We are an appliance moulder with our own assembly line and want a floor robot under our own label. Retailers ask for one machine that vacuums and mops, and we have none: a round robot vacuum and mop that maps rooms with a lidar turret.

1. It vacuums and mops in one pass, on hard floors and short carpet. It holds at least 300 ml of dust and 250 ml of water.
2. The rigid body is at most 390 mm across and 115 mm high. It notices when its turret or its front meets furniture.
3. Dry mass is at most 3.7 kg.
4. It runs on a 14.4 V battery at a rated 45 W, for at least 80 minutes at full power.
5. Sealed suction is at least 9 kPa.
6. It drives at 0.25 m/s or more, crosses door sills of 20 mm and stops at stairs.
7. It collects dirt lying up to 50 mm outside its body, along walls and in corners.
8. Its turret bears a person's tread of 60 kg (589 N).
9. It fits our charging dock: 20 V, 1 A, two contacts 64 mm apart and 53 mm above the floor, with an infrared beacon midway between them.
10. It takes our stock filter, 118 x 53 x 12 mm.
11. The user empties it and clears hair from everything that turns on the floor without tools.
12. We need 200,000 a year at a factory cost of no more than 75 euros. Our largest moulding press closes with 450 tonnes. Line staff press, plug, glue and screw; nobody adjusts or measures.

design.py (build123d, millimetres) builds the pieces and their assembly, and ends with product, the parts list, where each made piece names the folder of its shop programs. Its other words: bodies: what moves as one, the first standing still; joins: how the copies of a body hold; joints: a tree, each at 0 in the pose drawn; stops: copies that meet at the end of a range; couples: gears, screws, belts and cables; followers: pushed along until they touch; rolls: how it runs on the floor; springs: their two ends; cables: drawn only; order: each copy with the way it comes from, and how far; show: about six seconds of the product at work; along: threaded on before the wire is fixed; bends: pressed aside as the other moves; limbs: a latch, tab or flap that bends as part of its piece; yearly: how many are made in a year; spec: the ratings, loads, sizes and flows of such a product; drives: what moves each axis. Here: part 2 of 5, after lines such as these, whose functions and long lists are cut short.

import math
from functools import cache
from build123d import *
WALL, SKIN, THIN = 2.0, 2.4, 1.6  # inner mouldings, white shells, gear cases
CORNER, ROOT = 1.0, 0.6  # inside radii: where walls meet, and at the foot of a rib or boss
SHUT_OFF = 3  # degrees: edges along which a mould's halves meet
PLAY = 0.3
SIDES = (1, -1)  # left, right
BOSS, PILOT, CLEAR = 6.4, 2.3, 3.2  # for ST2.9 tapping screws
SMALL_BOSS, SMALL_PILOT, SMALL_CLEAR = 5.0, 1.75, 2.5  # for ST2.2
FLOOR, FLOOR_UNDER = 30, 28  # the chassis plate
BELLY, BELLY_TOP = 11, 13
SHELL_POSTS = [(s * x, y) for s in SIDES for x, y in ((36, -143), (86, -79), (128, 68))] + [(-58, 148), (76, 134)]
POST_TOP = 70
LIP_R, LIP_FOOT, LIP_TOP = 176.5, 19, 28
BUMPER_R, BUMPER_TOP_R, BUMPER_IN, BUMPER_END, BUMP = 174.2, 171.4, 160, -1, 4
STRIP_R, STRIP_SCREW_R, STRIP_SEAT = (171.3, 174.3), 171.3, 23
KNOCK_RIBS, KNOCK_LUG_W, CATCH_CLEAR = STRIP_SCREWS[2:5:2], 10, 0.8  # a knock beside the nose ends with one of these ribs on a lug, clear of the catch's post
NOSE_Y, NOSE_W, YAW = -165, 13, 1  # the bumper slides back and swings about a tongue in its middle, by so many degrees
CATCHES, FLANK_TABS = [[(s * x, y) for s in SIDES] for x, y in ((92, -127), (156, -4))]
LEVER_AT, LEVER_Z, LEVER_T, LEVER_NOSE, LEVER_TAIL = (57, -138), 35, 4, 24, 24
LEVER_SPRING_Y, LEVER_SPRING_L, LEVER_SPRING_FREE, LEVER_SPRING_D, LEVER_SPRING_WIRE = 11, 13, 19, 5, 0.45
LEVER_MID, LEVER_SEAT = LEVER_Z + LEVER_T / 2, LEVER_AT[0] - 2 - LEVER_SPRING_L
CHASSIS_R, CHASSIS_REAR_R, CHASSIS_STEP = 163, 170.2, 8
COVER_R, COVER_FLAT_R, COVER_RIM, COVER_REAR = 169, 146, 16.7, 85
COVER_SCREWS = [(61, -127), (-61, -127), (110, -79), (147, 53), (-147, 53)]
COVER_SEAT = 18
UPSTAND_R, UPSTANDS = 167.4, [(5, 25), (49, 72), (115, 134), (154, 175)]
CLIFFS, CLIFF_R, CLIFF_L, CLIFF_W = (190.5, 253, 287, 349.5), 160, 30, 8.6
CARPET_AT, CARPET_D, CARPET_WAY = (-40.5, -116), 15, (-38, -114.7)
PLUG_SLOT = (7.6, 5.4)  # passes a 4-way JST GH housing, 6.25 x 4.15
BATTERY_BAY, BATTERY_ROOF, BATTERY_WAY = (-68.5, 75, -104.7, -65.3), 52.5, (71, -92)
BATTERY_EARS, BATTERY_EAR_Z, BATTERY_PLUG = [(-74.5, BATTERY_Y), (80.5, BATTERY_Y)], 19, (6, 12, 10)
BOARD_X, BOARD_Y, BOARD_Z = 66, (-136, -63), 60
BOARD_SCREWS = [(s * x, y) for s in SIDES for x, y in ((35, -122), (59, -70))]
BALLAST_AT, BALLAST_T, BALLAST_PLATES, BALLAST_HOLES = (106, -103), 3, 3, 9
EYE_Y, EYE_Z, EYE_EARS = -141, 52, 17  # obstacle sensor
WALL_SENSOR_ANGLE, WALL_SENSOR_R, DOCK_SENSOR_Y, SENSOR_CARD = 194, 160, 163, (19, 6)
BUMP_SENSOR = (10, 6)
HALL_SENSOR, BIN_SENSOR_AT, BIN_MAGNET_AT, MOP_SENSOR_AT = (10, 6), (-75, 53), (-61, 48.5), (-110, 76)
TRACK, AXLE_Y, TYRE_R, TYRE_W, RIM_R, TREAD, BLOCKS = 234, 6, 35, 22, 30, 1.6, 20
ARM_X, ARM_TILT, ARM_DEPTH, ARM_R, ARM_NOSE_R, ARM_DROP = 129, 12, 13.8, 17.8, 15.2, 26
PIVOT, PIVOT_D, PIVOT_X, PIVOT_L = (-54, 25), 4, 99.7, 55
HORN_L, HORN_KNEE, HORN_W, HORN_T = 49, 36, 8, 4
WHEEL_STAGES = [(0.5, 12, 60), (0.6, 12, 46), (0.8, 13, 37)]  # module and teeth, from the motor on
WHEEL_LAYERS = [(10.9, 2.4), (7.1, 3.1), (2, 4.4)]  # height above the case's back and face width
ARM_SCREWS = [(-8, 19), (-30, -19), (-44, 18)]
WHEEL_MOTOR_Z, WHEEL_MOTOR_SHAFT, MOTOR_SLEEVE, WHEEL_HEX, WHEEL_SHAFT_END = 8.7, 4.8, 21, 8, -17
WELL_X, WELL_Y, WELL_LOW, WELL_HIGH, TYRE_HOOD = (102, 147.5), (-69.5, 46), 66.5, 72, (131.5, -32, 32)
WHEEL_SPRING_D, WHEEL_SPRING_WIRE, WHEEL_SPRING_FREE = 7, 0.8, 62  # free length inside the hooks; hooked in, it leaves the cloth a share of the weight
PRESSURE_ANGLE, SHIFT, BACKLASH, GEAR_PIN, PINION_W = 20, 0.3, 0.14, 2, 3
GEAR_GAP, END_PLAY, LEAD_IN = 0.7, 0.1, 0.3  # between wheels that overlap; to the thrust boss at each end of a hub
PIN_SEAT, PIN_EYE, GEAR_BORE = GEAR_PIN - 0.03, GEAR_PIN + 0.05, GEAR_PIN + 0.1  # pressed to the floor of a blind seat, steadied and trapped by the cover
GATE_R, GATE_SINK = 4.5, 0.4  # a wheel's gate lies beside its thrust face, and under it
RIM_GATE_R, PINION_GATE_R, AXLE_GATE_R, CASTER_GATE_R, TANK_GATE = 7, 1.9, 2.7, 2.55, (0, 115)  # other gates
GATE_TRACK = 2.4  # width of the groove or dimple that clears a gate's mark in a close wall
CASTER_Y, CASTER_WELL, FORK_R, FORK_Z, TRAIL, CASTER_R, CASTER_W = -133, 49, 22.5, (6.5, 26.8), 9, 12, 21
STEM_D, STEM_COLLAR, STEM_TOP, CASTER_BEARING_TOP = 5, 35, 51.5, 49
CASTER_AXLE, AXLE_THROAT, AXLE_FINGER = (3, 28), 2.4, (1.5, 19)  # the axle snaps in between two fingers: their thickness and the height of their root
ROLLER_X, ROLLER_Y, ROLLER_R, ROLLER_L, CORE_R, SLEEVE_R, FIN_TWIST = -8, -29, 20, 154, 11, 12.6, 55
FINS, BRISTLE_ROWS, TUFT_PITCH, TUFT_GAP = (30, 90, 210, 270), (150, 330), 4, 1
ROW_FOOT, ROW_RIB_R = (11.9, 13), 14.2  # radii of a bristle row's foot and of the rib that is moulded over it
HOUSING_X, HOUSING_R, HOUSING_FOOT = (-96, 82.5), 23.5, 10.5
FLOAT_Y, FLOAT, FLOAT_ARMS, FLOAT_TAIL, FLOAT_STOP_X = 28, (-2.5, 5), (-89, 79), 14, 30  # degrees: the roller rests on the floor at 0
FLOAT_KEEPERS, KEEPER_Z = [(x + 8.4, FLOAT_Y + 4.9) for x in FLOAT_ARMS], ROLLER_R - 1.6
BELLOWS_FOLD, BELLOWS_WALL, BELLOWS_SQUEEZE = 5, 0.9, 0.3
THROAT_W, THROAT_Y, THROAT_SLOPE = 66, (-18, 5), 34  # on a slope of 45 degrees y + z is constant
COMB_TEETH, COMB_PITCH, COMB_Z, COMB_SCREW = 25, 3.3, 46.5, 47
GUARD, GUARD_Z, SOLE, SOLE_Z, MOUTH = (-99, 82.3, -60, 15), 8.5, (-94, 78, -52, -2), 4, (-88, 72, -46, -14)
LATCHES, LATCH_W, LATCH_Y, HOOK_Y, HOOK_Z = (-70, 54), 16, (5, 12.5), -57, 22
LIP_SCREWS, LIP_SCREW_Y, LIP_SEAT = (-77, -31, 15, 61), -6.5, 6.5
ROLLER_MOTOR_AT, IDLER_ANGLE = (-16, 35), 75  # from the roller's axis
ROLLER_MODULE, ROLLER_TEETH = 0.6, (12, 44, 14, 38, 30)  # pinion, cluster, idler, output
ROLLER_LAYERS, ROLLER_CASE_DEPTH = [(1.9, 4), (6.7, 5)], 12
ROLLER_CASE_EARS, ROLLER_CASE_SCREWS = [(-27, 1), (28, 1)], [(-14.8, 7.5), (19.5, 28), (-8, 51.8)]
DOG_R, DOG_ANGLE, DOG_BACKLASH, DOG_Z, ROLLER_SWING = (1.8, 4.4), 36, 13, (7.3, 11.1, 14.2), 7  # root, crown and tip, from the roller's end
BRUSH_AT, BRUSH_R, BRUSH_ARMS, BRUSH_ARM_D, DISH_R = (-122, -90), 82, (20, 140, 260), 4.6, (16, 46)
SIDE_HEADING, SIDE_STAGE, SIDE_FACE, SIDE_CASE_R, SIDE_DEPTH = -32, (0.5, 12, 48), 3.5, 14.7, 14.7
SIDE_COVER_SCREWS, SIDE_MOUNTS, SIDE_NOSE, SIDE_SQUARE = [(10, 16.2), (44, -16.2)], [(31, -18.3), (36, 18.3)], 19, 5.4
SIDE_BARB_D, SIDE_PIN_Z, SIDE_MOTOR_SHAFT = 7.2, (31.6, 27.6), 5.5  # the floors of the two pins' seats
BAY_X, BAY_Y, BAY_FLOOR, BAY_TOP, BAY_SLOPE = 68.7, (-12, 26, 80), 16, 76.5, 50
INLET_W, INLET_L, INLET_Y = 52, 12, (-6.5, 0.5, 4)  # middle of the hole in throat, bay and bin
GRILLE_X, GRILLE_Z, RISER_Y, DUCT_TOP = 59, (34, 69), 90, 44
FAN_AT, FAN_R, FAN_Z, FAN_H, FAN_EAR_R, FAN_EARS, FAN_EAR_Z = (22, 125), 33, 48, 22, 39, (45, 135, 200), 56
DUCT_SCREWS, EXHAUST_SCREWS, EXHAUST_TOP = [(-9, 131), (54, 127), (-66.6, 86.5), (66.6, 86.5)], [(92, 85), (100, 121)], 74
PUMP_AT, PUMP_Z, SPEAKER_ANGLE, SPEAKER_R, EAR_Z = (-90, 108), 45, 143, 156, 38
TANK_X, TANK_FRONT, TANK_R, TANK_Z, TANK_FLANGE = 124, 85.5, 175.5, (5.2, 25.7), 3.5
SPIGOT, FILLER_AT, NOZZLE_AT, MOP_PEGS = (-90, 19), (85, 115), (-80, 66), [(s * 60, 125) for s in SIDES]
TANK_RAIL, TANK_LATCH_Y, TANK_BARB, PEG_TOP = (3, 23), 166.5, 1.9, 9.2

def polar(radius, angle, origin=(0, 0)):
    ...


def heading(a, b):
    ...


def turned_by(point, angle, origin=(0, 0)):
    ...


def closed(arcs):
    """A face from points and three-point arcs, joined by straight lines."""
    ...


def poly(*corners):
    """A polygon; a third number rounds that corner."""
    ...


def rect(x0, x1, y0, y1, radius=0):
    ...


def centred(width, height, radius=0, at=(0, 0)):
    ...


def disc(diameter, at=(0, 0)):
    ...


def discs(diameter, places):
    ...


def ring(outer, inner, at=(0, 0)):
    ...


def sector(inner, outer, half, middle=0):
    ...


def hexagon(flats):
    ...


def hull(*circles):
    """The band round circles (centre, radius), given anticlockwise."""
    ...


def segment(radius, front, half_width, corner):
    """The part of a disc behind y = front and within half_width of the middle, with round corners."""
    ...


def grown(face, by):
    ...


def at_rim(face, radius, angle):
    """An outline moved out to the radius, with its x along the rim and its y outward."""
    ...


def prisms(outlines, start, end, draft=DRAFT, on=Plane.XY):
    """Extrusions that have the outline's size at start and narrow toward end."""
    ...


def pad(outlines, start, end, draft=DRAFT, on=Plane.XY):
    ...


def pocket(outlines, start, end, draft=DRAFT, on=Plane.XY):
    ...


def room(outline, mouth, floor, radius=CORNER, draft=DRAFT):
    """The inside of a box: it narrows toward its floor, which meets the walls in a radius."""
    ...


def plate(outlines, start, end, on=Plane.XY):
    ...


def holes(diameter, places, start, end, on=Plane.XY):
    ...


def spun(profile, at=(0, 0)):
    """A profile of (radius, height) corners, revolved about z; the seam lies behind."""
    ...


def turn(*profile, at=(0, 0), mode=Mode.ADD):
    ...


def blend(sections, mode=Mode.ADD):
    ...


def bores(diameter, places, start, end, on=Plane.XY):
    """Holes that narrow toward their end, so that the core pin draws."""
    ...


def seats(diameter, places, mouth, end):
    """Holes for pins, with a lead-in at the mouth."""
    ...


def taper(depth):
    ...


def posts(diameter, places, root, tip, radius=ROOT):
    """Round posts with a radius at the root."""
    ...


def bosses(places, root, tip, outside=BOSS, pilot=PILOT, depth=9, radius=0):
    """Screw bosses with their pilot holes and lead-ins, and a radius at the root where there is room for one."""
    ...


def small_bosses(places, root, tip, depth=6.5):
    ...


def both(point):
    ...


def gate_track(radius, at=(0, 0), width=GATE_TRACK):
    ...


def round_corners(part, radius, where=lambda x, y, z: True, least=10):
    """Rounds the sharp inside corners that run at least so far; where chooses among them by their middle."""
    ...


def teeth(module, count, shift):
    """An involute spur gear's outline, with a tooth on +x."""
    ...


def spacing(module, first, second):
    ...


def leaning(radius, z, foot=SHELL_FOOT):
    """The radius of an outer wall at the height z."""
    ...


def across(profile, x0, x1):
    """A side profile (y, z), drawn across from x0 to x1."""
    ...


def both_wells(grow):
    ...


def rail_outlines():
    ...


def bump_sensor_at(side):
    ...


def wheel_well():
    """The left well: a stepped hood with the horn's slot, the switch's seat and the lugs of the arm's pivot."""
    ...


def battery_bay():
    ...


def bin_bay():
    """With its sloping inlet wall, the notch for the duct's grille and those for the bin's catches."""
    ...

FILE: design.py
def hoop(outer, inner, foot, at=(0, 0), flush=True):
    """A round wall under the floor, with a radius at its root; a flush one stands at the floor's edge."""
    flank = lambda r, way, radius: [(r + way * (radius + 0.1), FLOOR - 1), (r + way * (radius + 0.1), FLOOR_UNDER), (r, FLOOR_UNDER, radius), (r - way * taper(FLOOR_UNDER - foot), foot)]
    outside = [(outer - 1, FLOOR - 1), *flank(outer, 1, 0)[2:]] if flush else flank(outer, 1, ROOT)
    return spun(flank(inner, -1, CORNER) + outside[::-1], at)


def rims():
    """Under the floor: the front rim, and the rear one either side of the tank."""
    rear = prisms([rect(s * (TANK_X + TANK_FLANGE + 0.9), s * 200, CHASSIS_STEP + 4, 200) for s in SIDES], FLOOR, BELLY)
    with BuildPart() as part:
        add(hoop(CHASSIS_R, CHASSIS_R - 1.8, STRIP_SEAT + 0.5) & prisms(rect(-200, 200, -200, CHASSIS_STEP + 4), FLOOR, BELLY)[0])
        pocket(centred(400, 7, 0, (0, PIVOT[0])), STRIP_SEAT, FLOOR_UNDER)  # lets the arms' pivots in
        pocket(both_wells(1), BELLY, FLOOR, 0)
        add([hoop(CHASSIS_REAR_R, CHASSIS_REAR_R - 1.9, COVER_RIM + WALL + 0.1) & side for side in rear])
    return part.part


def tank_pocket():
    """Under the floor: three walls, and the rails."""
    side, foot = TANK_X + TANK_FLANGE + 0.4, COVER_RIM + WALL + 0.1
    notch = poly((SPIGOT[0] - 4.7, 10), (SPIGOT[0] + 4.7, 10), (SPIGOT[0] + 4.5, SPIGOT[1] + 4.5, 4.4), (SPIGOT[0] - 4.5, SPIGOT[1] + 4.5, 4.4))
    with BuildPart() as part:
        pad([rect(s * side, s * (side + WALL), TANK_FRONT - 2.5, 109) for s in SIDES], FLOOR_UNDER, foot)
        pad(rect(-side - 1, side + 1, TANK_FRONT - 2.5, TANK_FRONT - 0.5), FLOOR_UNDER, BELLY_TOP + 2.2)
        plate([rect(s * (TANK_X + 0.4), s * (side + 1), *[TANK_FRONT + y for y in TANK_RAIL]) for s in SIDES], TANK_Z[1] - 2.2, TANK_Z[1] - 0.1)
        pad(centred(17, 1.8, 0, (SPIGOT[0], TANK_FRONT - 5.6)), FLOOR_UNDER, BELLY_TOP + 2.2)  # backs the water socket's collar
        pocket(notch, -TANK_FRONT, 7 - TANK_FRONT, 0, Plane.XZ)
    return part.part


def nose_fork():
    return [rect(s * (NOSE_W / 2 + 0.2), s * (NOSE_W / 2 + 2.8), NOSE_Y - 1.2, NOSE_Y + 4.5) for s in SIDES]


def knock_lugs():
    """On the floor's edge, where the bumper's ribs arrive at the end of its travel."""
    return [Pos(0, BUMP) * at_rim(rect(-KNOCK_LUG_W / 2, KNOCK_LUG_W / 2, -9, -2.4, CORNER), STRIP_SCREW_R, a) for a in KNOCK_RIBS]


def underside_posts():
    """Bumper guides, the cover's bosses, the forks of the float pivot with their keepers' bosses, and the float's upper stops."""
    fork = poly((FLOAT_Y - 1.7, 14), (FLOAT_Y + 1.7, 14), (FLOAT_Y + 1.6, ROLLER_R + 1.6, 1.55), (FLOAT_Y - 1.6, ROLLER_R + 1.6, 1.55))
    with BuildPart() as part:
        pad([centred(3, 9, 0, (x + s * 3.8, FLOAT_Y)) for x in FLOAT_ARMS for s in SIDES], FLOOR_UNDER, KEEPER_Z)
        pocket(fork, -100, 100, 0, Plane.YZ)
        pad([centred(2.6, 1.8, 0, (x - 2.8, y - 1.3)) for x, y in FLOAT_KEEPERS], FLOOR_UNDER, KEEPER_Z)
        bosses(FLOAT_KEEPERS, FLOOR_UNDER, KEEPER_Z)
        pad(nose_fork(), FLOOR_UNDER, LIP_FOOT + 0.2)
        pad(discs(4.1, CATCHES), FLOOR_UNDER, LIP_FOOT)
        pad([centred(9, 1.8, 0, at) for at in CATCHES + FLANK_TABS], FLOOR_UNDER, LIP_FOOT + WALL + 0.12)
        bosses(COVER_SCREWS, FLOOR_UNDER, COVER_SEAT, radius=ROOT)
        bosses(BATTERY_EARS, FLOOR_UNDER, BATTERY_EAR_Z, depth=8)
        pad([rect(x - 1, x + 1, BATTERY_BAY[3] + 0.5, GUARD[2] + 2.5) for x, _ in both((FLOAT_STOP_X, 0))], FLOOR, float_stop())
        pad(discs(BOSS, side_mounts()), FLOOR_UNDER, FLOOR_UNDER - 5)
    return part.part


def topside_posts():
    with BuildPart() as part:
        posts(17.2, [(0, CASTER_Y)], FLOOR, STEM_COLLAR + 3.2, CORNER)
        posts(9.2, [(0, CASTER_Y)], STEM_COLLAR + 3.2, CASTER_BEARING_TOP, CORNER)
        posts(11, SHELL_POSTS, FLOOR, POST_TOP, CORNER)
        bosses([at for at in BOARD_SCREWS if at[1] < BATTERY_BAY[2]], FLOOR, BOARD_Z, depth=26, radius=ROOT)
        bosses(both((EYE_EARS, EYE_Y)), FLOOR, EYE_Z, depth=20, radius=ROOT)
        bosses([polar(FAN_EAR_R, a, FAN_AT) for a in FAN_EARS], FLOOR, FAN_EAR_Z - 1.6, depth=22, radius=ROOT)
        bosses(DUCT_SCREWS + EXHAUST_SCREWS, FLOOR, DUCT_TOP - WALL, depth=12, radius=ROOT)
        bosses(ear_places(), FLOOR, EAR_Z, depth=8, radius=ROOT)
    return part.part


def sensor_seats():
    """The bump levers' pivots and spring troughs, and the sockets of the small sensors."""
    spring_y = LEVER_AT[1] + LEVER_SPRING_Y
    sockets = [centred(*BUMP_SENSOR, 0.3, bump_sensor_at(s)) for s in SIDES] + [at_rim(centred(*SENSOR_CARD, 0.3), r, a) for r, a in ((WALL_SENSOR_R, WALL_SENSOR_ANGLE), (DOCK_SENSOR_Y, 90))]
    with BuildPart() as part:
        posts(BOSS, both(LEVER_AT), FLOOR, LEVER_Z - 0.1)
        small_bosses(both(LEVER_AT), LEVER_Z - 0.1, LEVER_Z + LEVER_T + 0.2, depth=9)
        pad([centred(WALL, 9, 0, (s * (LEVER_SEAT - WALL / 2), spring_y)) for s in SIDES], FLOOR, LEVER_Z + 6)
        pad([rect(s * (LEVER_SEAT - 1), s * (LEVER_SEAT + 5), spring_y + k * 2.6, spring_y + k * 4.2) for s in SIDES for k in SIDES], FLOOR, LEVER_Z + 5.5)
        plate([grown(outline, 1.4) - grown(outline, 0.1) for outline in sockets], FLOOR, FLOOR + 2.8)
    return part.part


def stiffeners():
    """Walls that tie the wells to the bays, and the upstand inside the rear shell."""
    front, rear = BATTERY_BAY[3] - 1.6, WELL_Y[1] - 2
    webs = [rect(s * (x - 0.5), s * (WELL_X[0] - 0.5), y - 1, y + 1) for s in SIDES for x, y in ((BATTERY_BAY[1] + 1 if s > 0 else 1 - BATTERY_BAY[0], front), (BAY_X + 1, rear))]
    arcs = [closed([tuple(polar(r, a) for a in angles[::way]) for r, way in ((UPSTAND_R, 1), (UPSTAND_R - 2.4, -1))]) for angles in [(a, (a + b) / 2, b) for a, b in UPSTANDS]]
    with BuildPart() as part:
        pad(webs, FLOOR, BATTERY_ROOF)
        pad(arcs, FLOOR, WELL_HIGH)
    return part.part


def side_mounts():
    return [turned_by(at, SIDE_HEADING, BRUSH_AT) for at in SIDE_MOUNTS]


def side_pin_foot():
    return turned_by(side_train()[2], SIDE_HEADING, BRUSH_AT)


def cliff_ways():
    return [polar(CLIFF_R - 0.5, a + turn_by) for a, turn_by in zip(CLIFFS, (-3.5, 2, -2, 3.5))]


def make_chassis():
    x0, x1, y0, y1 = BATTERY_BAY
    with BuildPart() as part:
        with BuildSketch(Plane.XY.offset(FLOOR_UNDER)):
            Circle(CHASSIS_R)
            add(segment(CHASSIS_REAR_R, CHASSIS_STEP, 200, 3.5))
            add([at_rim(centred(CLIFF_L + 3, CLIFF_W + 3, 1.5), CLIFF_R, a) for a in CLIFFS])
            add([*discs(BOSS, side_mounts()), *both_wells(WALL + CORNER + 0.2)])
            add(both_wells(1), mode=Mode.SUBTRACT)
            add([rect(-8, 8, BUMP + 2.35 - STRIP_SCREW_R, 3 - CHASSIS_R), *nose_fork(), *knock_lugs()])  # take the bumper's knock
            add([rect(x0 - 1, x1 + 1, y0 - 1, y1 + 1), rect(-WELL_X[0] + 3.7, WELL_X[0] - 3.7, y1 + WALL + CORNER + 0.2, BAY_SLOPE - FLOOR - 1.5, 2), rect(-BAY_X - 1, BAY_X + 1, 0, BAY_Y[2] + 1, 3)], mode=Mode.SUBTRACT)
            add([*rail_outlines(), rect(-7, 7, TANK_LATCH_Y - 7, TANK_LATCH_Y + 0.2), disc(13.4, BRUSH_AT), centred(7, 14, 3, (SPIGOT[0] - 2, 59)), disc(5.8, side_pin_foot())], mode=Mode.SUBTRACT)
            add([centred(*[size + 0.2 for size in HALL_SENSOR[::way]], 0.3, at) for at, way in ((BIN_SENSOR_AT, -1), (MOP_SENSOR_AT, 1))], mode=Mode.SUBTRACT)
        extrude(amount=FLOOR - FLOOR_UNDER)
        well = wheel_well()
        add([well, well.mirror(Plane.YZ), battery_bay(), bin_bay()])
        round_corners(part, CORNER, lambda x, y, z: z == FLOOR or z == FLOOR_UNDER and (y < 0 or abs(x) > WELL_X[0]), least=30)
        add([tank_pocket(), stiffeners()])
        round_corners(part, 0.45, lambda x, y, z: z == FLOOR_UNDER and BAY_Y[2] - 2 < y < 100, least=15)  # the tank's front wall stands close behind the bin's bay
        round_corners(part, ROOT, lambda x, y, z: z in (FLOOR, BATTERY_ROOF + WALL), least=19)
        add([rims(), hoop(CASTER_WELL / 2 + WALL, CASTER_WELL / 2, BELLY_TOP + 3.2, (0, CASTER_Y), flush=False)])
        pad([at_rim(centred(CLIFF_L + 3, CLIFF_W + 3, 1.5), CLIFF_R, a) for a in CLIFFS] + [disc(CARPET_D + 3.2, CARPET_AT)], FLOOR_UNDER, FLOOR_UNDER - 4.4)
        pocket([at_rim(centred(CLIFF_L + 0.06, CLIFF_W + 0.06, 0.5), CLIFF_R, a) for a in CLIFFS] + [disc(CARPET_D + 0.06, CARPET_AT)], FLOOR_UNDER - 4.6, FLOOR_UNDER)
        pocket([centred(*PLUG_SLOT[::-1], 1, CARPET_WAY), *[at_rim(centred(*PLUG_SLOT, 1), CLIFF_R - 0.5, heading((0, 0), at)) for at in cliff_ways()]], FLOOR_UNDER, FLOOR, 0)
        add([underside_posts(), topside_posts(), sensor_seats()])
        turn((0, BELLY_TOP + 0.4), (1.8, BELLY_TOP + 0.4), (2.2, BELLY_TOP + 1.2), (2.45, FLOOR_UNDER), (3, FLOOR), (2.9, FLOOR + 5), (0, FLOOR + 5), at=NOZZLE_AT)  # feeds the drip rail
        turn((0, FLOOR_UNDER), (6.6, FLOOR_UNDER), (6.4, STEM_COLLAR + 1.2, CORNER), (3, STEM_COLLAR + 1.2), (STEM_D / 2 + 0.18, STEM_COLLAR + 1.6), (STEM_D / 2 + 0.06, CASTER_BEARING_TOP), (0, CASTER_BEARING_TOP),
             at=(0, CASTER_Y), mode=Mode.SUBTRACT)
        pocket(discs(7.4, SHELL_POSTS), FLOOR_UNDER, POST_TOP - WALL)
        holes(CLEAR, SHELL_POSTS, POST_TOP - WALL, POST_TOP)
        bores(PILOT, side_mounts(), FLOOR, FLOOR_UNDER - 5.5)
        bores(2.2, [NOZZLE_AT], BELLY_TOP, FLOOR + 3)
        bores(3, [NOZZLE_AT], FLOOR + 5, FLOOR)  # grips the 3.2 tube
    return part.part


def float_stop():
    """The height at which the front of the brush housing's flange meets the chassis."""
    return ROLLER_R + turned_by((GUARD[2] - FLOAT_Y, BELLY_TOP + WALL - ROLLER_R), -FLOAT[1])[1]


def ear_places():
    """The screws of the ballast, the pump and the speaker."""
    ballast = [(BALLAST_AT[0] + s * BALLAST_HOLES, BALLAST_AT[1]) for s in SIDES]
    pump = [(PUMP_AT[0] + s * 13, PUMP_AT[1]) for s in SIDES]
    return ballast + pump + [turned_by((SPEAKER_R - 11, s * 10), SPEAKER_ANGLE) for s in SIDES]


def make_ballast():
    with BuildPart() as part:
        plate(poly((-18, -17, 3), (4, -17, 3), (22, 5, 3), (22, 17, 3), (-18, 17, 3)), 0, BALLAST_T)
        holes(3.4, both((BALLAST_HOLES, 0)), 0, BALLAST_T)
    return part.part


def make_bump_lever():
    """Flat, so that it serves both sides: nose on +x, tail with the spring's peg and the flag on +y."""
    nose = lever_nose()
    with BuildPart() as part:
        plate([disc(9), hull(((0, 0), 2.2), (nose, 2)), rect(-2, 2, 0, LEVER_TAIL - 5)], -LEVER_T / 2, LEVER_T / 2)
        plate([rect(-2.5, 2, LEVER_TAIL - 6, LEVER_TAIL + 2, 0.5), rect(-5, 0, LEVER_SPRING_Y - 1.4, LEVER_SPRING_Y + 1.4, 0.5)], -0.9, 0.9)
        holes(SMALL_BOSS + 0.3, [(0, 0)], -LEVER_T / 2, LEVER_T / 2)
    return part.part


def lever_nose():
    x, inside = LEVER_AT[0] + LEVER_NOSE, leaning(BUMPER_R - SKIN, LEVER_Z + LEVER_T, LIP_TOP + 0.6) - 2.05
    return LEVER_NOSE, -math.sqrt(inside**2 - x**2) - LEVER_AT[1]


def coil(outer, wire, length):
    with BuildPart() as part:
        plate(ring(outer, outer - 2 * wire), 0, length)
    return part.part


def make_lever_spring():
    return coil(LEVER_SPRING_D, LEVER_SPRING_WIRE, LEVER_SPRING_L)


# Gears and motors

def gear(wheels, bore, web=None):
    """Wheels (module, teeth, shift, from, to) on one bore; web: the ring that is cored out of the first wheel's outer face."""
    with BuildPart() as part:
        for module, count, shift, start, end in wheels:
            plate(teeth(module, count, shift), start, end)
        module, count, _, start, end = wheels[0]
        if web:
            way = math.copysign(1, end - start)
            pocket(ring(module * (count - 3.1) - 3.2, web), end, start + way * 2, 3)
            pad(disc(3, (GATE_R, 0)), start + way, end - way * GATE_SINK, 3)
        ends = sorted(z for wheel in wheels for z in wheel[3:])
        seats(bore, [(0, 0)], ends[0], ends[-1])
        seats(bore, [(0, 0)], ends[-1], ends[0])
    return part.part


def cluster(large, small, large_layer, small_layer):
    """A wheel with a pinion on its face; the layers are (height, face width)."""
    (low, width), (start, small_width) = large_layer, small_layer
    near, far = (low, low + width) if start < low else (low + width, low)
    return gear([(*large, -SHIFT, near, far), (*small, SHIFT, start if start < low else start + small_width, near)], GEAR_BORE, 6.4)


def make_pinion():
    """Pressed on until the ram meets the shaft's end."""
    module, count, _ = WHEEL_STAGES[0]
    return gear([(module, count, SHIFT, 0, PINION_W)], 1.94)


def can_motor(diameter, length, shaft, pitch, screw, boss=6.4, tail=False):
    """A brushed motor's can, with its face on z = 0 and its two terminals behind."""
    with BuildPart() as part:
        r = diameter / 2
        turn((shaft / 2 + 0.05, 1.4), (boss / 2, 1.4, 0.4), (boss / 2, 0), (r, 0, 0.8), (r, -length, 0.5), (shaft / 2 + 0.05, -length),
             (shaft / 2 + 0.05, 2 - length), (r - 3.5, 2 - length), (r - 3.5, -3.4), (shaft / 2 + 0.05, -3.4))
        holes(screw, [(0, s * pitch / 2) for s in SIDES], 0, -3.2)
        if tail:  # Hall board of the encoder, with its plug
            plate(ring(diameter - 0.6, 4), -length, -length - 1.2)
            plate(centred(3.5, 9, 0, (9.6, 0)), -length - 1.2, -length - 3.6)
        else:
            plate([centred(2.4, 0.5, 0, (0, s * (r - 4))) for s in SIDES], -length, -length - 2.5)
    return part.part

def armature(diameter, length, shaft, reach, magnet=0):
    with BuildPart() as part:
        plate(disc(shaft), reach, -length - (3.5 if magnet else 0))
        plate(disc(diameter - 8), -3.7, 2.3 - length)
        if magnet:
            plate(disc(magnet), -length - 1.6, -length - 3.5)
    return part.part


def make_wheel_motor():
    return can_motor(24.4, 30.8, 2, 17, 2.5, tail=True)  # 370 can


def make_wheel_rotor():
    return armature(24.4, 30.8, 2, WHEEL_MOTOR_SHAFT, magnet=13)


def make_roller_motor():
    return can_motor(27.7, 38, 2.3, 16, 2.5, boss=10)  # 385 can


def make_roller_rotor():
    return armature(27.7, 38, 2.3, sum(ROLLER_LAYERS[0]))


def make_side_motor():
    return can_motor(24.4, 19, 2, 17, 2.5)  # 320 can


def make_side_rotor():
    return armature(24.4, 19, 2, SIDE_MOTOR_SHAFT)


def make_lidar_motor():
    return can_motor(24.4, 12.3, 2, 17, 2)  # 300 can


def make_lidar_rotor():
    return armature(24.4, 12.3, 2, 9.5)


# Wheel modules: the axle is the origin, the gear train runs along -x, and z points outboard

def wheel_train():
    """The centres of motor, first gear, second gear and axle."""
    steps = [spacing(*stage) for stage in WHEEL_STAGES]
    return [(-sum(steps[k:]), 0) for k in range(4)]


def motor_place():
    return turned_by(wheel_train()[0], -ARM_TILT, (AXLE_Y, TYRE_R))


def on_arm(y, z):
    return turned_by((y - AXLE_Y, z - TYRE_R), ARM_TILT)


def horn_eye():
    return polar(HORN_L, 90 + ARM_DROP / 2, PIVOT)


def arm_outline(inset=0):
    motor, first, _, axle = wheel_train()
    return hull((axle, ARM_R - inset), (first, ARM_R - inset), (motor, ARM_NOSE_R - inset), (first, ARM_R - inset))


@cache
def arm_case():
    motor, first, second, _ = wheel_train()
    pivot, eye, knee = on_arm(*PIVOT), on_arm(*horn_eye()), on_arm(*polar(HORN_KNEE, 90 + ARM_DROP / 2, PIVOT))
    step = motor[0] + 12.4
    module, count, _ = WHEEL_STAGES[1]
    with BuildPart() as part:
        pad(hull((pivot, 3.9), (motor, 11)), ARM_DEPTH, 0)
        pocket(hull((pivot, 2.1), (motor, 9.2)), 0, ARM_DEPTH - WALL)
        pad(arm_outline(), ARM_DEPTH, 0)
        pad(discs(SMALL_BOSS + 0.4, ARM_SCREWS), ARM_DEPTH, 0)
        pad(hull((knee, HORN_W / 2 + 0.2), (motor, ARM_NOSE_R - 1)), ARM_DEPTH, WHEEL_MOTOR_Z + 0.2)  # spreads the spring's pull into the motor's plate
        pad(hull((knee, HORN_W / 2), (eye, HORN_W / 2)), ARM_DEPTH, ARM_DEPTH - HORN_T)
        inner, outer, r = WELL_X[0] + 0.5 - ARM_X, WELL_X[1] - 0.5 - ARM_X, PIVOT_D / 2 + 2.3
        turn((0, inner), (r - 0.3 - taper(-inner), inner), (r - 0.3, -0.2), (r - taper(ARM_DEPTH), 0), (r, ARM_DEPTH), (r - 0.1, outer), (0, outer), at=pivot)
        posts(22.6, [(0, 0)], 0, -6, THIN / 2)
        add(prisms(arm_outline(THIN), ARM_DEPTH, THIN)[0] - prisms(rect(-100, step + 1.25, -30, 30), 0, WHEEL_MOTOR_Z + 1.5)[0], mode=Mode.SUBTRACT)
        round_corners(part, THIN / 2, lambda x, y, z: THIN <= z <= WHEEL_MOTOR_Z + 1.5 and arm_outline(THIN - 0.2).is_inside((x, y, 0)), least=1)
        pad(arm_outline(0.15) & rect(-100, step + WALL, -30, 30), 0, -MOTOR_SLEEVE)  # keeps the tyre's dirt off the motor
        round_corners(part, THIN / 2, lambda x, y, z: (y, z) == (0, 0) and x > step)
        pocket(arm_outline(THIN + 0.1) & rect(-100, step + 0.3, -30, 30), -MOTOR_SLEEVE, WHEEL_MOTOR_Z)
        round_corners(part, THIN / 2, lambda x, y, z: z <= WHEEL_MOTOR_Z and x < step + 0.5 and arm_outline(THIN).is_inside((x, y, 0)), least=1)
        pocket(disc(module * (count + 2 + 2 * SHIFT) + 2 * PLAY, first), WHEEL_MOTOR_Z + 1.5, WHEEL_LAYERS[1][0] - GEAR_GAP)  # the first gear's pinion runs clear of the motor's wall
        turn((0, -6), (9.8, -6), (9.5, -5.6), (9.455, -1), (8.2, -1), (8.2, THIN), (0, THIN), mode=Mode.SUBTRACT)  # seat of the 6800 bearing, which the wheel's hub traps
        pad(disc(5, second), 0, -1.8)
        for at, (low, _), floor in zip((first, second), WHEEL_LAYERS[1:], (2.6, -0.8)):
            pad(disc(5, at), THIN, low - END_PLAY)
            seats(PIN_SEAT, [at], low - END_PLAY, floor)
        holes(6.6, [motor], 0, ARM_DEPTH)
        holes(2.7, [(motor[0], s * 8.5) for s in SIDES], 0, ARM_DEPTH)
        bores(SMALL_PILOT, ARM_SCREWS, ARM_DEPTH, WALL)
        turn((0, -30), (PIVOT_D / 2 + 0.06 + taper(30), -30), (PIVOT_D / 2 + 0.06, 0), (PIVOT_D / 2 + 0.06 + taper(20), 20), (0, 20), at=pivot, mode=Mode.SUBTRACT)
        bores(3, [eye], ARM_DEPTH, 0)
    return part.part


@cache
def arm_cover():
    motor, first, second, axle = wheel_train()
    with BuildPart() as part:
        plate([arm_outline(), *discs(SMALL_BOSS + 0.4, ARM_SCREWS)], ARM_DEPTH, ARM_DEPTH + THIN)
        plate((arm_outline(THIN + 0.1) - arm_outline(THIN + 1.3)) & rect(-14, 30, -30, 30), ARM_DEPTH, ARM_DEPTH - 1.2)  # pilot
        pad(disc(10.8), ARM_DEPTH, WHEEL_LAYERS[2][0] + WHEEL_LAYERS[2][1] + 2.5)
        bores(8.25, [axle], WHEEL_LAYERS[2][0] + WHEEL_LAYERS[2][1] + 2.5, ARM_DEPTH)
        pad(discs(4.6, [first, second]), ARM_DEPTH + THIN, ARM_DEPTH + THIN + 0.8)
        for at, layer, boss, depth in zip((first, second), WHEEL_LAYERS, (4.6, 3.8), (0.9, 1.5)):
            pad(disc(boss, at), ARM_DEPTH, sum(layer) + END_PLAY)
            seats(PIN_EYE, [at], sum(layer) + END_PLAY, ARM_DEPTH + depth)
        pocket(disc(2 * PINION_GATE_R + GATE_TRACK, motor), ARM_DEPTH, ARM_DEPTH + GATE_SINK)
        holes(SMALL_CLEAR, ARM_SCREWS, ARM_DEPTH, ARM_DEPTH + THIN)
    return part.part


def other_side(piece):
    with BuildPart() as part:
        add(piece)
        mirror(about=Plane.XY, mode=Mode.REPLACE)
    return part.part


def make_left_gear_case():
    return arm_case()


def make_right_gear_case():
    return other_side(arm_case())


def make_left_gear_cover():
    return arm_cover()


def make_right_gear_cover():
    return other_side(arm_cover())


def make_first_gear():
    (m1, _, large), (m2, small, _) = WHEEL_STAGES[:2]
    return cluster((m1, large), (m2, small), *WHEEL_LAYERS[:2])


def make_second_gear():
    (m1, _, large), (m2, small, _) = WHEEL_STAGES[1:]
    return cluster((m1, large), (m2, small), *WHEEL_LAYERS[1:])


def make_axle_gear():
    (module, _, count), (low, width) = WHEEL_STAGES[2], WHEEL_LAYERS[2]
    with BuildPart() as part:
        plate(teeth(module, count, -SHIFT), low, low + width)
        pocket(ring(module * (count - 3.1) - 3.6, 10.6), low + width, low + WALL, 3)
        turn((0, -6), (4.7, -6), (5.02, -5.6), (5.02, -1), (6, -1), (6, low + 1), (5.2, low + 1), (5.15, low + width + 2.3), (4, low + width + 2.3), (4, ARM_DEPTH - 0.6), (3.6, ARM_DEPTH - 0.2), (0, ARM_DEPTH - 0.2))
        pad(hexagon(WHEEL_HEX), -6, WHEEL_SHAFT_END)
        pocket(disc(5.4), ARM_DEPTH, -7.5)
        holes(PILOT, [(0, 0)], WHEEL_SHAFT_END, 0)
    return part.part


def wheel_middle():
    return TRACK / 2 - ARM_X


def rim_profile():
    """The seat of the tyre, from the outboard edge to the inboard one; the bead in the middle keys it."""
    middle, half = wheel_middle(), TYRE_W / 2
    return [(RIM_R - 0.15, middle + half), (RIM_R, middle + 1.5), (RIM_R + 1.2, middle + 1.4), (RIM_R + 1.2, middle - 1.4), (RIM_R, middle - 1.5), (RIM_R - 0.15, middle - half)]


def make_wheel_hub():
    middle, half, end = wheel_middle(), TYRE_W / 2, WHEEL_SHAFT_END - 0.1
    with BuildPart() as part:
        turn(*rim_profile(), (RIM_R - 1.9, middle - half), (RIM_R - 2.1, middle - 1, 1), (6.2, middle - 1, 1), (6.1, end - WALL), (0, end - WALL),
             (0, -6), (6, -6), (6.2, middle + 1, 1), (RIM_R - 2.1, middle + 1, 1), (RIM_R - 1.9, middle + half))
        with BuildSketch(mode=Mode.PRIVATE) as spokes:
            with PolarLocations((RIM_R + 4.5) / 2, 6):
                Rectangle(RIM_R - 6.5, 1.4)
        pad(spokes.sketch, middle - 1, end - 1)
        pocket([hull((polar(18.4, a), 8), (polar(13, a), 5.3)) for a in range(30, 360, 60)], middle + 1, middle - 1, 0)  # let a fingertip in to the hair on the axle
        pocket(hexagon(WHEEL_HEX + 0.1), -6, end)
        pocket(gate_track(AXLE_GATE_R, width=1.6), end, end - GATE_SINK)
        holes(CLEAR, [(0, 0)], end, end - WALL)
    return part.part


def make_tyre():
    middle, half, pitch = wheel_middle(), TYRE_W / 2, 360 / BLOCKS
    with BuildPart() as part:
        turn(*rim_profile(), (TYRE_R - TREAD, middle - half, 0.6), (TYRE_R - TREAD, middle + half, 0.6))
        for s in SIDES:
            edges = [[(k + 0.2 * s + f) * pitch - 90 + ARM_TILT for f in (-0.38, 0, 0.38)] for k in range(BLOCKS)]
            blocks = [closed([(polar(TYRE_R - TREAD - 0.5, a[0] - 0.5),), tuple(polar(TYRE_R, b) for b in a), (polar(TYRE_R - TREAD - 0.5, a[2] + 0.5),)]) for a in edges]
            plate(blocks, middle, middle + s * (half - 0.7))
    return part.part


def spring_ends():
    """Where the wheel spring's hooks (y, z) meet the horn and the well; their tips reach on into the eyes."""
    y, z = horn_eye()
    return (y + HORN_W / 2 + 1.2, z + 0.7), (TYRE_HOOD[2] + 0.05, z + 0.7)


def make_wheel_spring():
    return coil(WHEEL_SPRING_D, WHEEL_SPRING_WIRE, round(math.dist(*spring_ends()), 1))


# Caster: its origin is on the floor under the stem

def axle_groove():
    """Along x: the part of the axle's seat that is wider than its throat."""
    return (disc(CASTER_AXLE[0] + 0.04, (TRAIL, CASTER_R)) & centred(6, 1.9, 0, (TRAIL, CASTER_R))).face()


def fork_bowl(inset):
    low, high = FORK_Z
    return spun([(0, low + inset), (FORK_R - 0.5 - inset, low + inset, 13 - inset), (FORK_R - inset, high), (0, high)])


def fork_slot(grow, top):
    half = CASTER_W / 2 + 0.5 + grow
    return prisms(rect(-half, half, TRAIL - CASTER_R - 1 - grow, 30, 2 + grow), FORK_Z[0], top)[0]


def axle_room():
    """The room beside the fork's cheeks in which the axle's ends lie."""
    outline = centred(CASTER_AXLE[1] + 1, AXLE_THROAT + 2 * AXLE_FINGER[0] + 4, 0, (0, TRAIL))
    return prisms(outline, FORK_Z[0], AXLE_FINGER[1], SHUT_OFF)[0]


def make_caster_fork():
    """The roller pulls out with its axle, for cleaning."""
    (low, high), half, d, (finger, root) = FORK_Z, CASTER_W / 2 + 0.5, CASTER_AXLE[0], AXLE_FINGER
    cheek, reach, tip = half + 1.9, AXLE_THROAT / 2 + finger + 1.2, CASTER_R - 2.6
    with BuildPart() as part:
        add(fork_bowl(0))
        add(fork_bowl(1.8) - fork_slot(1.9, high + 1), mode=Mode.SUBTRACT)
        add(fork_slot(0, high - 1.8), mode=Mode.SUBTRACT)
        pad(disc(9.4), high, STEM_COLLAR)
        holes(STEM_D - 0.08, [(0, 0)], STEM_COLLAR, high + 0.3)
        add(axle_room() - prisms(centred(2 * (cheek - 0.2), 60), low, high, 0)[0], mode=Mode.SUBTRACT)
        pocket([rect(-cheek, cheek, TRAIL + s * (reach - 1.2), TRAIL + s * reach) for s in SIDES], low, root)
        mouth = [(TRAIL + s * y, z) for s in SIDES for y, z in ((reach, low), (reach, tip), (AXLE_THROAT / 2 + 0.6, tip), (AXLE_THROAT / 2, tip + 1.2), (AXLE_THROAT / 2, CASTER_R))[::s]]
        pocket([poly(*mouth), disc(d + 0.04, (TRAIL, CASTER_R))], -cheek, cheek, 0, Plane.YZ)
        pocket(axle_groove(), -FORK_R, FORK_R, 0, Plane.YZ)
    return part.part


def make_caster_roller():
    half = CASTER_W / 2
    with BuildPart() as part:
        barrel = closed([((CASTER_R - 1.5, -half), (CASTER_R, 0), (CASTER_R - 1.5, half)), ((1.56 + taper(half), half),), ((1.56, 0),), ((1.56 + taper(half), -half),)])
        revolve(Plane.XZ * barrel, Axis.Z)
        for s in SIDES:
            pocket(ring(2 * CASTER_R - 7, 7), s * half, s * 1, 1)
        pocket(centred(3, GATE_TRACK, 0, (CASTER_GATE_R, 0)), half, half - GATE_SINK)  # sinks the gate under the thrust face
    return part.part


def make_caster_stem():
    r, groove = STEM_D / 2, CASTER_BEARING_TOP + 0.2
    with BuildPart() as part:
        turn((0, FORK_Z[1] + 0.5), (r - 0.4, FORK_Z[1] + 0.5), (r, FORK_Z[1] + 1), (r, STEM_COLLAR), (4.2, STEM_COLLAR, 0.3), (4.2, STEM_COLLAR + 1.2, 0.3), (r, STEM_COLLAR + 1.2),
             (r, groove), (2, groove), (2, groove + 0.75), (r, groove + 0.75), (r, STEM_TOP - 0.4), (r - 0.4, STEM_TOP), (0, STEM_TOP))
    return part.part


# Main brush

def arch(radius, foot):
    return closed([((ROLLER_Y + radius + 0.15, foot),), (polar(radius, 1, (ROLLER_Y, ROLLER_R)), (ROLLER_Y, ROLLER_R + radius), polar(radius, 179, (ROLLER_Y, ROLLER_R))), ((ROLLER_Y - radius - 0.15, foot),)])


def under_slope(total):
    return across(poly((total - 100, 100), (total, 0), (-100, 0), (-100, 100)), -100, 100)


def cap_x():
    """The faces of the roller's idle cap."""
    return HOUSING_X[0] + WALL + 0.5, ROLLER_X - ROLLER_L / 2 - 1.6


def bush_opening():
    return poly((ROLLER_Y - 9.5, 9), (ROLLER_Y + 9.5, 9), (ROLLER_Y + 9.35, ROLLER_R + 9.35, 9.2), (ROLLER_Y - 9.35, ROLLER_R + 9.35, 9.2))


def make_brush_housing():
    (x0, x1), flange = HOUSING_X, BELLY_TOP + WALL
    throat = lambda t: rect(ROLLER_X - THROAT_W / 2 + t, ROLLER_X + THROAT_W / 2 - t, THROAT_Y[0] + t, THROAT_Y[1] - t, 5 - t)
    ends = lambda t: prisms(rect(x0 + t, x1 - t, -70, 20), HOUSING_FOOT, 50)[0]
    ears = [(ROLLER_Y + y, ROLLER_R + z) for y, z in ROLLER_CASE_EARS]
    with BuildPart() as part:
        add(across(arch(HOUSING_R, HOUSING_FOOT), x0, x1) & ends(0))
        add(prisms(throat(0), HOUSING_FOOT, 60)[0] & under_slope(THROAT_SLOPE))
        round_corners(part, CORNER)
        plate(rect(x0 - 1.5, x1 - 0.3, GUARD[2], GUARD[3] + 4.5, 3), BELLY_TOP, flange)
        round_corners(part, CORNER, least=5)
        pad(centred(2 * COMB_SCREW - 8, 11, 2, (ROLLER_X, ROLLER_Y)), ROLLER_R + HOUSING_R - 1.5, COMB_Z)
        round_corners(part, ROOT, lambda x, y, z: z > ROLLER_R + HOUSING_R - 1.5, least=50)
        pad(discs(SMALL_BOSS + 1, [(ROLLER_X + s * COMB_SCREW, ROLLER_Y) for s in SIDES]), ROLLER_R + HOUSING_R - 1.5, COMB_Z)
        pad([rect(x1 - 10, x1 - 0.1, y - 3, y + 3 + (2 if y < ROLLER_Y else 0)) for y, z in ears], flange, ears[0][1] + 3)
        pad([centred(LATCH_W - 2, 2.2, 0, (x, HOOK_Y + 1.4)) for x in LATCHES], flange, HOOK_Z)
        # The arms' tails meet the chassis's floor when the housing hangs
        end, tail = FLOAT_Y + FLOAT_TAIL, FLOOR_UNDER + FLOAT_TAIL * math.sin(math.radians(FLOAT[0]))
        side = poly((-7, BELLY_TOP), (end + 0.2, BELLY_TOP), (end, tail), (end - 4, tail), (FLOAT_Y + 4, ROLLER_R + 4), (-7, ROLLER_R + 4))
        add([across(side, x - 3, x + 3) & prisms(rect(x - 2, x + 2, -8, end + 2), BELLY_TOP, FLOOR)[0] for x in FLOAT_ARMS])
        round_corners(part, CORNER, lambda x, y, z: z == flange and y > 5 and abs(x) > 70, least=15)
        add(across(arch(HOUSING_R - WALL, HOUSING_FOOT), x0, x1) & ends(WALL), mode=Mode.SUBTRACT)
        add(prisms(throat(WALL), HOUSING_FOOT, 60)[0] & under_slope(THROAT_SLOPE - WALL * math.sqrt(2)), mode=Mode.SUBTRACT)
        round_corners(part, CORNER, lambda x, y, z: abs(y - ROLLER_Y) < HOUSING_R - 1 and min(x - x0, x1 - x) < 3 and z > flange or abs(y + z - THROAT_SLOPE + WALL * math.sqrt(2)) < 0.02, least=1)
        pocket(centred(INLET_W, INLET_L, 4, (ROLLER_X, INLET_Y[0])), 55, 25)
        pocket([centred(5.2, 6, 0, (x, LIP_SCREW_Y)) for x in LIP_SCREWS[::3]], HOUSING_FOOT, BELLY_TOP, 0)  # room for the guard's screw bosses
        # Seat of the idle cap, opening for the gear case's bush
        ribs = prisms([rect(x0 + 1, cap_x()[1], ROLLER_Y + s * 7.1, ROLLER_Y + s * 8.9) for s in SIDES], 42, BELLY_TOP) + prisms(rect(x0 + 1, cap_x()[1], ROLLER_Y - 0.8, ROLLER_Y + 0.8), 42, ROLLER_R + 7.1)
        add([rib & across(arch(HOUSING_R - 1, HOUSING_FOOT), x0, x1) for rib in ribs])
        round_corners(part, ROOT, lambda x, y, z: x0 + WALL < x < cap_x()[0] and abs(y - ROLLER_Y) < 10)
        pocket(bush_opening(), x1, x1 - 3, 0, Plane.YZ)
        pocket(centred(COMB_TEETH * COMB_PITCH + 1, 7.4, 1, (ROLLER_X, ROLLER_Y)), COMB_Z, 40)
        pocket([rect(x - LATCH_W / 2 - 0.5, x + LATCH_W / 2 + 0.5, LATCH_Y[0] - 0.15, LATCH_Y[1] + 0.15) for x in LATCHES] + [centred(LATCH_W - 4, 6, 0, (x, HOOK_Y - 2.8)) for x in LATCHES], BELLY_TOP, flange, 0)
        bores(SMALL_PILOT, [(ROLLER_X + s * COMB_SCREW, ROLLER_Y) for s in SIDES], COMB_Z, 40)
        bores(PILOT, ears, x1, x1 - 8.6, Plane.YZ)
        pocket([rect(x1 - 8.3, x1 - 1.7, y - 1.4, y + (3 if y < ROLLER_Y else 1.4), 0.8) for y, z in ears], BELLY_TOP - CORNER, ears[0][1] - 2.6, 2)  # cores their bosses out
        holes(2.96, [(FLOAT_Y, ROLLER_R)], x0, x1, Plane.YZ)
    return part.part


def make_comb():
    with BuildPart() as part:
        plate(centred(2 * COMB_SCREW + 7, 10, 3), 0, THIN)
        with BuildSketch(mode=Mode.PRIVATE) as rows:
            with GridLocations(COMB_PITCH, 4.4, COMB_TEETH, 2):
                Rectangle(1.2, 2.4)
        pad(rows.sketch, 0, 2 * ROLLER_R - 0.6 - COMB_Z, 1.5)  # the teeth dip into fins and bristles
        holes(SMALL_CLEAR, both((COMB_SCREW, 0)), 0, THIN)
    return part.part


def bellows_height():
    return (BAY_SLOPE - THROAT_SLOPE) / math.sqrt(2) - WALL + BELLOWS_SQUEEZE  # its lip presses on the throat, and the suction draws it after the housing


def make_bellows():
    """A thin, deep fold in rubber of 40 Shore A, about 0.6 N/mm: it hangs on the bin's bay, and the suction presses its flared lip onto the throat."""
    high, mouth = bellows_height(), lambda t: centred(INLET_W + 2 * t, INLET_L * math.sqrt(2) + 2 * t, 4 + t)
    waist, flange = 0.4, 1
    flare, wall = waist + BELLOWS_FOLD, BELLOWS_WALL * math.hypot(BELLOWS_FOLD, high / 2) / (high / 2)
    with BuildPart() as part:
        blend([Pos(0, 0, z) * mouth(t) for z, t in ((0, flare + wall), (high / 2, waist + wall), (high - flange, flare + wall), (high - flange + 0.1, flare + 2.6), (high, flare + 2.6))])
        blend([Pos(0, 0, z) * mouth(t) for z, t in ((0, flare), (high / 2, waist), (high - flange, flare), (high, flare + 0.1))], Mode.SUBTRACT)
    return part.part


def guard_ramp():
    """The room under the guard's leading face, which rises at 39 degrees to above the belly: a sill lifts the housing."""
    return across(poly((GUARD[2], BELLY + 0.3), (SOLE[2] + 1, SOLE_Z), (SOLE[2] + 1, 0), (GUARD[2], 0)), -120, 120)


def latch_room(x):
    """The room between the leaning sides of one of the guard's latches."""
    return prisms(centred(LATCH_W, 60, 0, (x, 0)), GUARD_Z - 2, FLOOR, SHUT_OFF)[0]


def hook_room(x):
    return prisms(centred(LATCH_W - 6.2, 20, 0, (x, HOOK_Y)), HOUSING_FOOT, FLOOR, SHUT_OFF)[0]


def make_brush_guard():
    top, axis = HOUSING_FOOT, (ROLLER_Y, ROLLER_R)
    (near, far), catch = LATCH_Y, BELLY_TOP + WALL + 0.1
    with BuildPart() as part:
        plate(rect(*GUARD, 4), GUARD_Z, top)
        pad(rect(*SOLE[:2], GUARD[2] + 1, SOLE[3], 3), GUARD_Z, SOLE_Z, 12)
        add(across(poly((GUARD[2], top), (GUARD[2], top + 1.9), (GUARD[2] + 1.6, top + 1.9), (GUARD[2] + 3.9, top)), GUARD[0] + 4, GUARD[1] - 4))
        add(guard_ramp(), mode=Mode.SUBTRACT)
        add(across(poly((SOLE[2] - 3.2, top), (SOLE[2] - 0.3, top), (SOLE[2] - 0.4, top - 2.3)), SOLE[0] + 3, SOLE[1] - 3), mode=Mode.SUBTRACT)
        pocket(rect(SOLE[0] + 2.4, SOLE[1] - 2.4, SOLE[2] + 2.4, ROLLER_Y, 1.5), top, SOLE_Z + 1.8, 8)
        add(across(disc(2 * ROLLER_R + 2, axis), -100, 100) & prisms(rect(SOLE[0] + 3.5, SOLE[1] - 3.5, ROLLER_Y - 1, 0), top, SOLE_Z + 1.8)[0], mode=Mode.SUBTRACT)
        x0, x1, y0, y1 = MOUTH
        pocket(poly((x0, y0, 9), (x1, y0, 9), (x1, y1, 1), (x0, y1, 1)), SOLE_Z, SOLE_Z + 1.8, 0)
        pocket(rect(SOLE[0] + 4, SOLE[1] - 4, y1 + 2.2, SOLE[3] + 1), SOLE_Z, LIP_SEAT, 0)
        pad(discs(4.8, [(x, LIP_SCREW_Y) for x in LIP_SCREWS]), top, BELLY_TOP - 0.2)
        bores(SMALL_PILOT, [(x, LIP_SCREW_Y) for x in LIP_SCREWS], BELLY_TOP, LIP_SEAT)
        pad(centred(2.4, 8, 0, (sum(cap_x()) / 2 - 0.4, ROLLER_Y)), SOLE_Z + 1, ROLLER_R - 7.1)
        # Two springy latches behind, two hooks in front
        pocket([rect(x - LATCH_W / 2 - 1.2, x + LATCH_W / 2 + 1.2, near + 1.5, GUARD[3] + 1) for x in LATCHES], GUARD_Z, top, 0)
        pocket([rect(x - LATCH_W / 2 + 3, x + LATCH_W / 2 - 3, HOOK_Y, HOOK_Y + 1.7) for x in LATCHES], SOLE_Z, top + 2, 0)
        latch = poly((near, top), (near + 0.2, 27, 3), (far - 0.2, 27, 3), (far - 0.08, catch + 3), (far + 0.85, catch + 0.4), (far + 0.85, catch), (far, catch), (far + 0.08, GUARD_Z), (far + 12, GUARD_Z, 0.5),
                     (far + 12, GUARD_Z - 1.6, 0.5), (far - 1.35, GUARD_Z - 1.6, 0.5), (far - 1.6, 25.6, 1.6), (near + 1.6, 25.6, 1.6), (near + 1.45, top))
        hook = poly((HOOK_Y - 1.5, top), (HOOK_Y - 1.3, HOOK_Z + 3.2), (HOOK_Y, HOOK_Z + 3.2), (HOOK_Y + 1, HOOK_Z + 0.5), (HOOK_Y + 1, HOOK_Z + 0.1), (HOOK_Y - 0.12, HOOK_Z + 0.1), (HOOK_Y, top))
        for x in LATCHES:
            add(across(latch, x - LATCH_W, x + LATCH_W) & latch_room(x))
            add(across(hook, x - LATCH_W, x + LATCH_W) & hook_room(x))
        plate([centred(LATCH_W - 3, 1.2, 0.5, (x, far + 5.5)) for x in LATCHES], GUARD_Z - 1.6, GUARD_Z - 2.1)  # thumb ribs
        pocket([centred(LATCH_W - 6, 1.4, 0, (x, far + 0.7)) for x in LATCHES], GUARD_Z - 2, GUARD_Z + 1, 0)
        pocket([rect(x + s * (LATCH_W / 2 - 3.4), x + s * (LATCH_W / 2 + 1), far - 0.02, far + 2) for x in LATCHES for s in SIDES], catch - 0.5, catch + 3.5, 0)
    return part.part


def make_floor_lip():
    front = MOUTH[3] + 2.4
    with BuildPart() as part:
        section = poly((front, LIP_SEAT), (SOLE[3] - 1, LIP_SEAT), (SOLE[3] - 1, LIP_SEAT - 1.5), (front + 1.6, LIP_SEAT - 1.5, 0.5), (front + 0.9, 0), (front + 0.1, 0))  # wipes the floor
        plate(section, SOLE[0] + 4.3, SOLE[1] - 4.3, Plane.YZ)
        holes(SMALL_CLEAR, [(x, LIP_SCREW_Y) for x in LIP_SCREWS], LIP_SEAT, LIP_SEAT - 1.5)
        pocket(centred(32, 3.4, 1.5, (ROLLER_X, LIP_SCREW_Y + 0.5)), LIP_SEAT - 1.5, LIP_SEAT - 1.1, 0)
    return part.part


def chevron(section):
    """A section swept along the roller, twisted one way on each half so that its rows form a V."""
    half = Solid.extrude_linear_with_rotation(section, (0, 0, 0), (0, 0, ROLLER_L / 2), FIN_TWIST)
    return [half, half.mirror(Plane.XY)]


def dogs(inner, outer, width):
    """Four dogs with radial flanks round a core."""
    return closed([tuple(polar(r, middle + f * span / 2) for f in (-1, 0, 1)) for a in range(45, 360, 90) for r, middle, span in ((outer, a, width), (inner, a + 45, 90 - width))])


def make_roller_core():
    """Its dogs drive on their whole flanks; their backlash and their crown let the roller swing out of its gear."""
    half, tip, r = ROLLER_L / 2, CORE_R - taper(ROLLER_L), DOG_R[1]
    root, crown, end = [half + z for z in DOG_Z]
    with BuildPart() as part:
        turn((CORE_R - THIN - taper(ROOT), ROOT - half), (CORE_R - THIN + ROOT, -half), (CORE_R, -half), (tip, half), (r + 0.2, half), (r + 0.1, root), (0, root), (0, root - WALL), (2.4, root - WALL), (2.5, half - WALL), (tip - THIN, half - WALL, 1))
        add(prisms(dogs(DOG_R[0], r + 0.5, DOG_ANGLE), root, end)[0] & spun([(0, root), (r + 0.05, root), (r, crown), (r - 0.4, end - 0.4), (r - 0.8, end), (0, end)]))
    return part.part


def row_section(middle=0):
    """A bristle row on its flanged foot."""
    bristles = closed([tuple(polar(ROW_FOOT[0] + 0.5, middle + a) for a in (5, 0, -5)), (polar(ROLLER_R, middle - 5),), (polar(ROLLER_R, middle + 5),)])
    return (bristles + sector(*ROW_FOOT, 11, middle)).face()


def make_roller_sleeve():
    with BuildPart() as part:
        fin = lambda a: [(polar(SLEEVE_R, a - 5),), (polar(ROLLER_R, a - 1.6),), (polar(ROLLER_R, a + 1.6),)]
        gaps = [(a + 5, a + (b - a) % 360 / 2, a + (b - a) % 360 - 5) for a, b in zip(FINS, FINS[1:] + FINS[:1])]
        section = closed([step for a, gap in zip(FINS, gaps) for step in (*fin(a)[1:], tuple(polar(SLEEVE_R, b) for b in gap))])
        ribs = [closed([(polar(SLEEVE_R - 0.5, a - 24),), tuple(polar(ROW_RIB_R, a + b) for b in (-15, 0, 15)), (polar(SLEEVE_R - 0.5, a + 24),)]) for a in BRISTLE_ROWS]
        add(chevron((section + ribs - [row_section(a) for a in BRISTLE_ROWS]).face()))
        bores(2 * CORE_R, [(0, 0)], -ROLLER_L / 2, ROLLER_L / 2)
    return part.part


def bristle_strip():
    with BuildPart() as part:
        add(chevron(row_section()))
    return part.part


def make_bristle_row():
    gaps = [s * (k + 0.5) * TUFT_PITCH for s in SIDES for k in range(int(ROLLER_L / 2 / TUFT_PITCH))]
    with BuildPart() as part:
        add(bristle_strip())
        add([prisms(ring(2 * ROLLER_R + 4, 2 * ROW_RIB_R + 3).rotate(Axis.Z, 180), z - TUFT_GAP / 2, z + TUFT_GAP / 2, 0)[0] for z in gaps], mode=Mode.SUBTRACT)
    return part.part


def make_roller_plug():
    end, tip, seat = -ROLLER_L / 2, cap_x()[0] + 1.8 - ROLLER_X, CORE_R - THIN + 0.04
    with BuildPart() as part:
        turn((0, tip), (1.7, tip), (2.02, tip + 0.4), (2.02, tip + 4), (2.7, tip + 4), (2.7, end - 1.2, ROOT), (SLEEVE_R + 1.5, end - 1.2), (SLEEVE_R + 1.5, end), (seat, end, ROOT), (seat - taper(5.6), end + 5.6),
             (seat - 0.5, end + 6), (seat - 1.5, end + 6), (seat - THIN, end + 0.6, THIN / 2), (0, end + 0.6))
    return part.part


def make_roller_cap():
    length = cap_x()[1] - cap_x()[0]
    with BuildPart() as part:
        pad(centred(14, 14, 3), length, 0)
        turn((0, 1.2), (3.4, 1.2), (3.4, 1.8), (4.48, 1.8), (4.48, length - 0.4), (4.8, length), (0, length), mode=Mode.SUBTRACT)  # seat of the 684 bearing
    return part.part


def roller_train():
    """The centres of motor, cluster, idler and roller, seen from the left end."""
    pinion, large, small, idler, output = ROLLER_TEETH
    at = polar(spacing(ROLLER_MODULE, idler, output), IDLER_ANGLE)
    a, b, c = spacing(ROLLER_MODULE, pinion, large), spacing(ROLLER_MODULE, small, idler), math.dist(at, ROLLER_MOTOR_AT)
    corner = math.degrees(math.acos((a * a + c * c - b * b) / (2 * a * c)))
    return [ROLLER_MOTOR_AT, polar(a, heading(ROLLER_MOTOR_AT, at) + corner, ROLLER_MOTOR_AT), at, (0, 0)]


def roller_case_outline(inset=0):
    motor, middle, idler, roller = roller_train()
    return hull((roller, 11.6 - inset), (idler, 14.6 - inset), (middle, 15.8 - inset), (motor, 14.4 - inset))


def roller_motor_screws():
    motor, middle, _, _ = roller_train()
    return [polar(8, heading(motor, middle) + s * 90, motor) for s in SIDES]


def make_roller_gear_case():
    motor, middle, idler, _ = roller_train()
    with BuildPart() as part:
        plate(hull(*[(at, 3.8) for at in ROLLER_CASE_EARS]), 0, THIN)
        pad([roller_case_outline(), *discs(SMALL_BOSS + 0.4, ROLLER_CASE_SCREWS)], 0, ROLLER_CASE_DEPTH)
        add(room(roller_case_outline(THIN), ROLLER_CASE_DEPTH, THIN, THIN / 2), mode=Mode.SUBTRACT)
        posts(18.2, [(0, 0)], 0, -5, 0.5)
        pad(disc(4.4, middle), 0, -3.4)
        pocket(gate_track(GATE_R, middle), THIN, THIN - GATE_SINK)
        pad(disc(4.4, middle), THIN, ROLLER_LAYERS[0][0] - END_PLAY)
        pad(hull((idler, 1.85), (polar(1.4, heading(middle, idler), idler), 2.2)), THIN, ROLLER_LAYERS[1][0] - END_PLAY)
        turn((0, -5), (6.6, -5), (6.6, -4.4), (7.452, -4.4), (7.5, THIN - 0.8), (7.8, THIN), (0, THIN), mode=Mode.SUBTRACT)  # seat of the bush
        seats(PIN_SEAT, [middle], ROLLER_LAYERS[0][0] - END_PLAY, -2.4)
        seats(PIN_SEAT, [idler], ROLLER_LAYERS[1][0] - END_PLAY, THIN)
        holes(10.2, [motor], 0, THIN)
        holes(2.7, roller_motor_screws(), 0, THIN)
        holes(CLEAR, ROLLER_CASE_EARS, 0, THIN)
        bores(SMALL_PILOT, ROLLER_CASE_SCREWS, ROLLER_CASE_DEPTH, WALL)
    return part.part
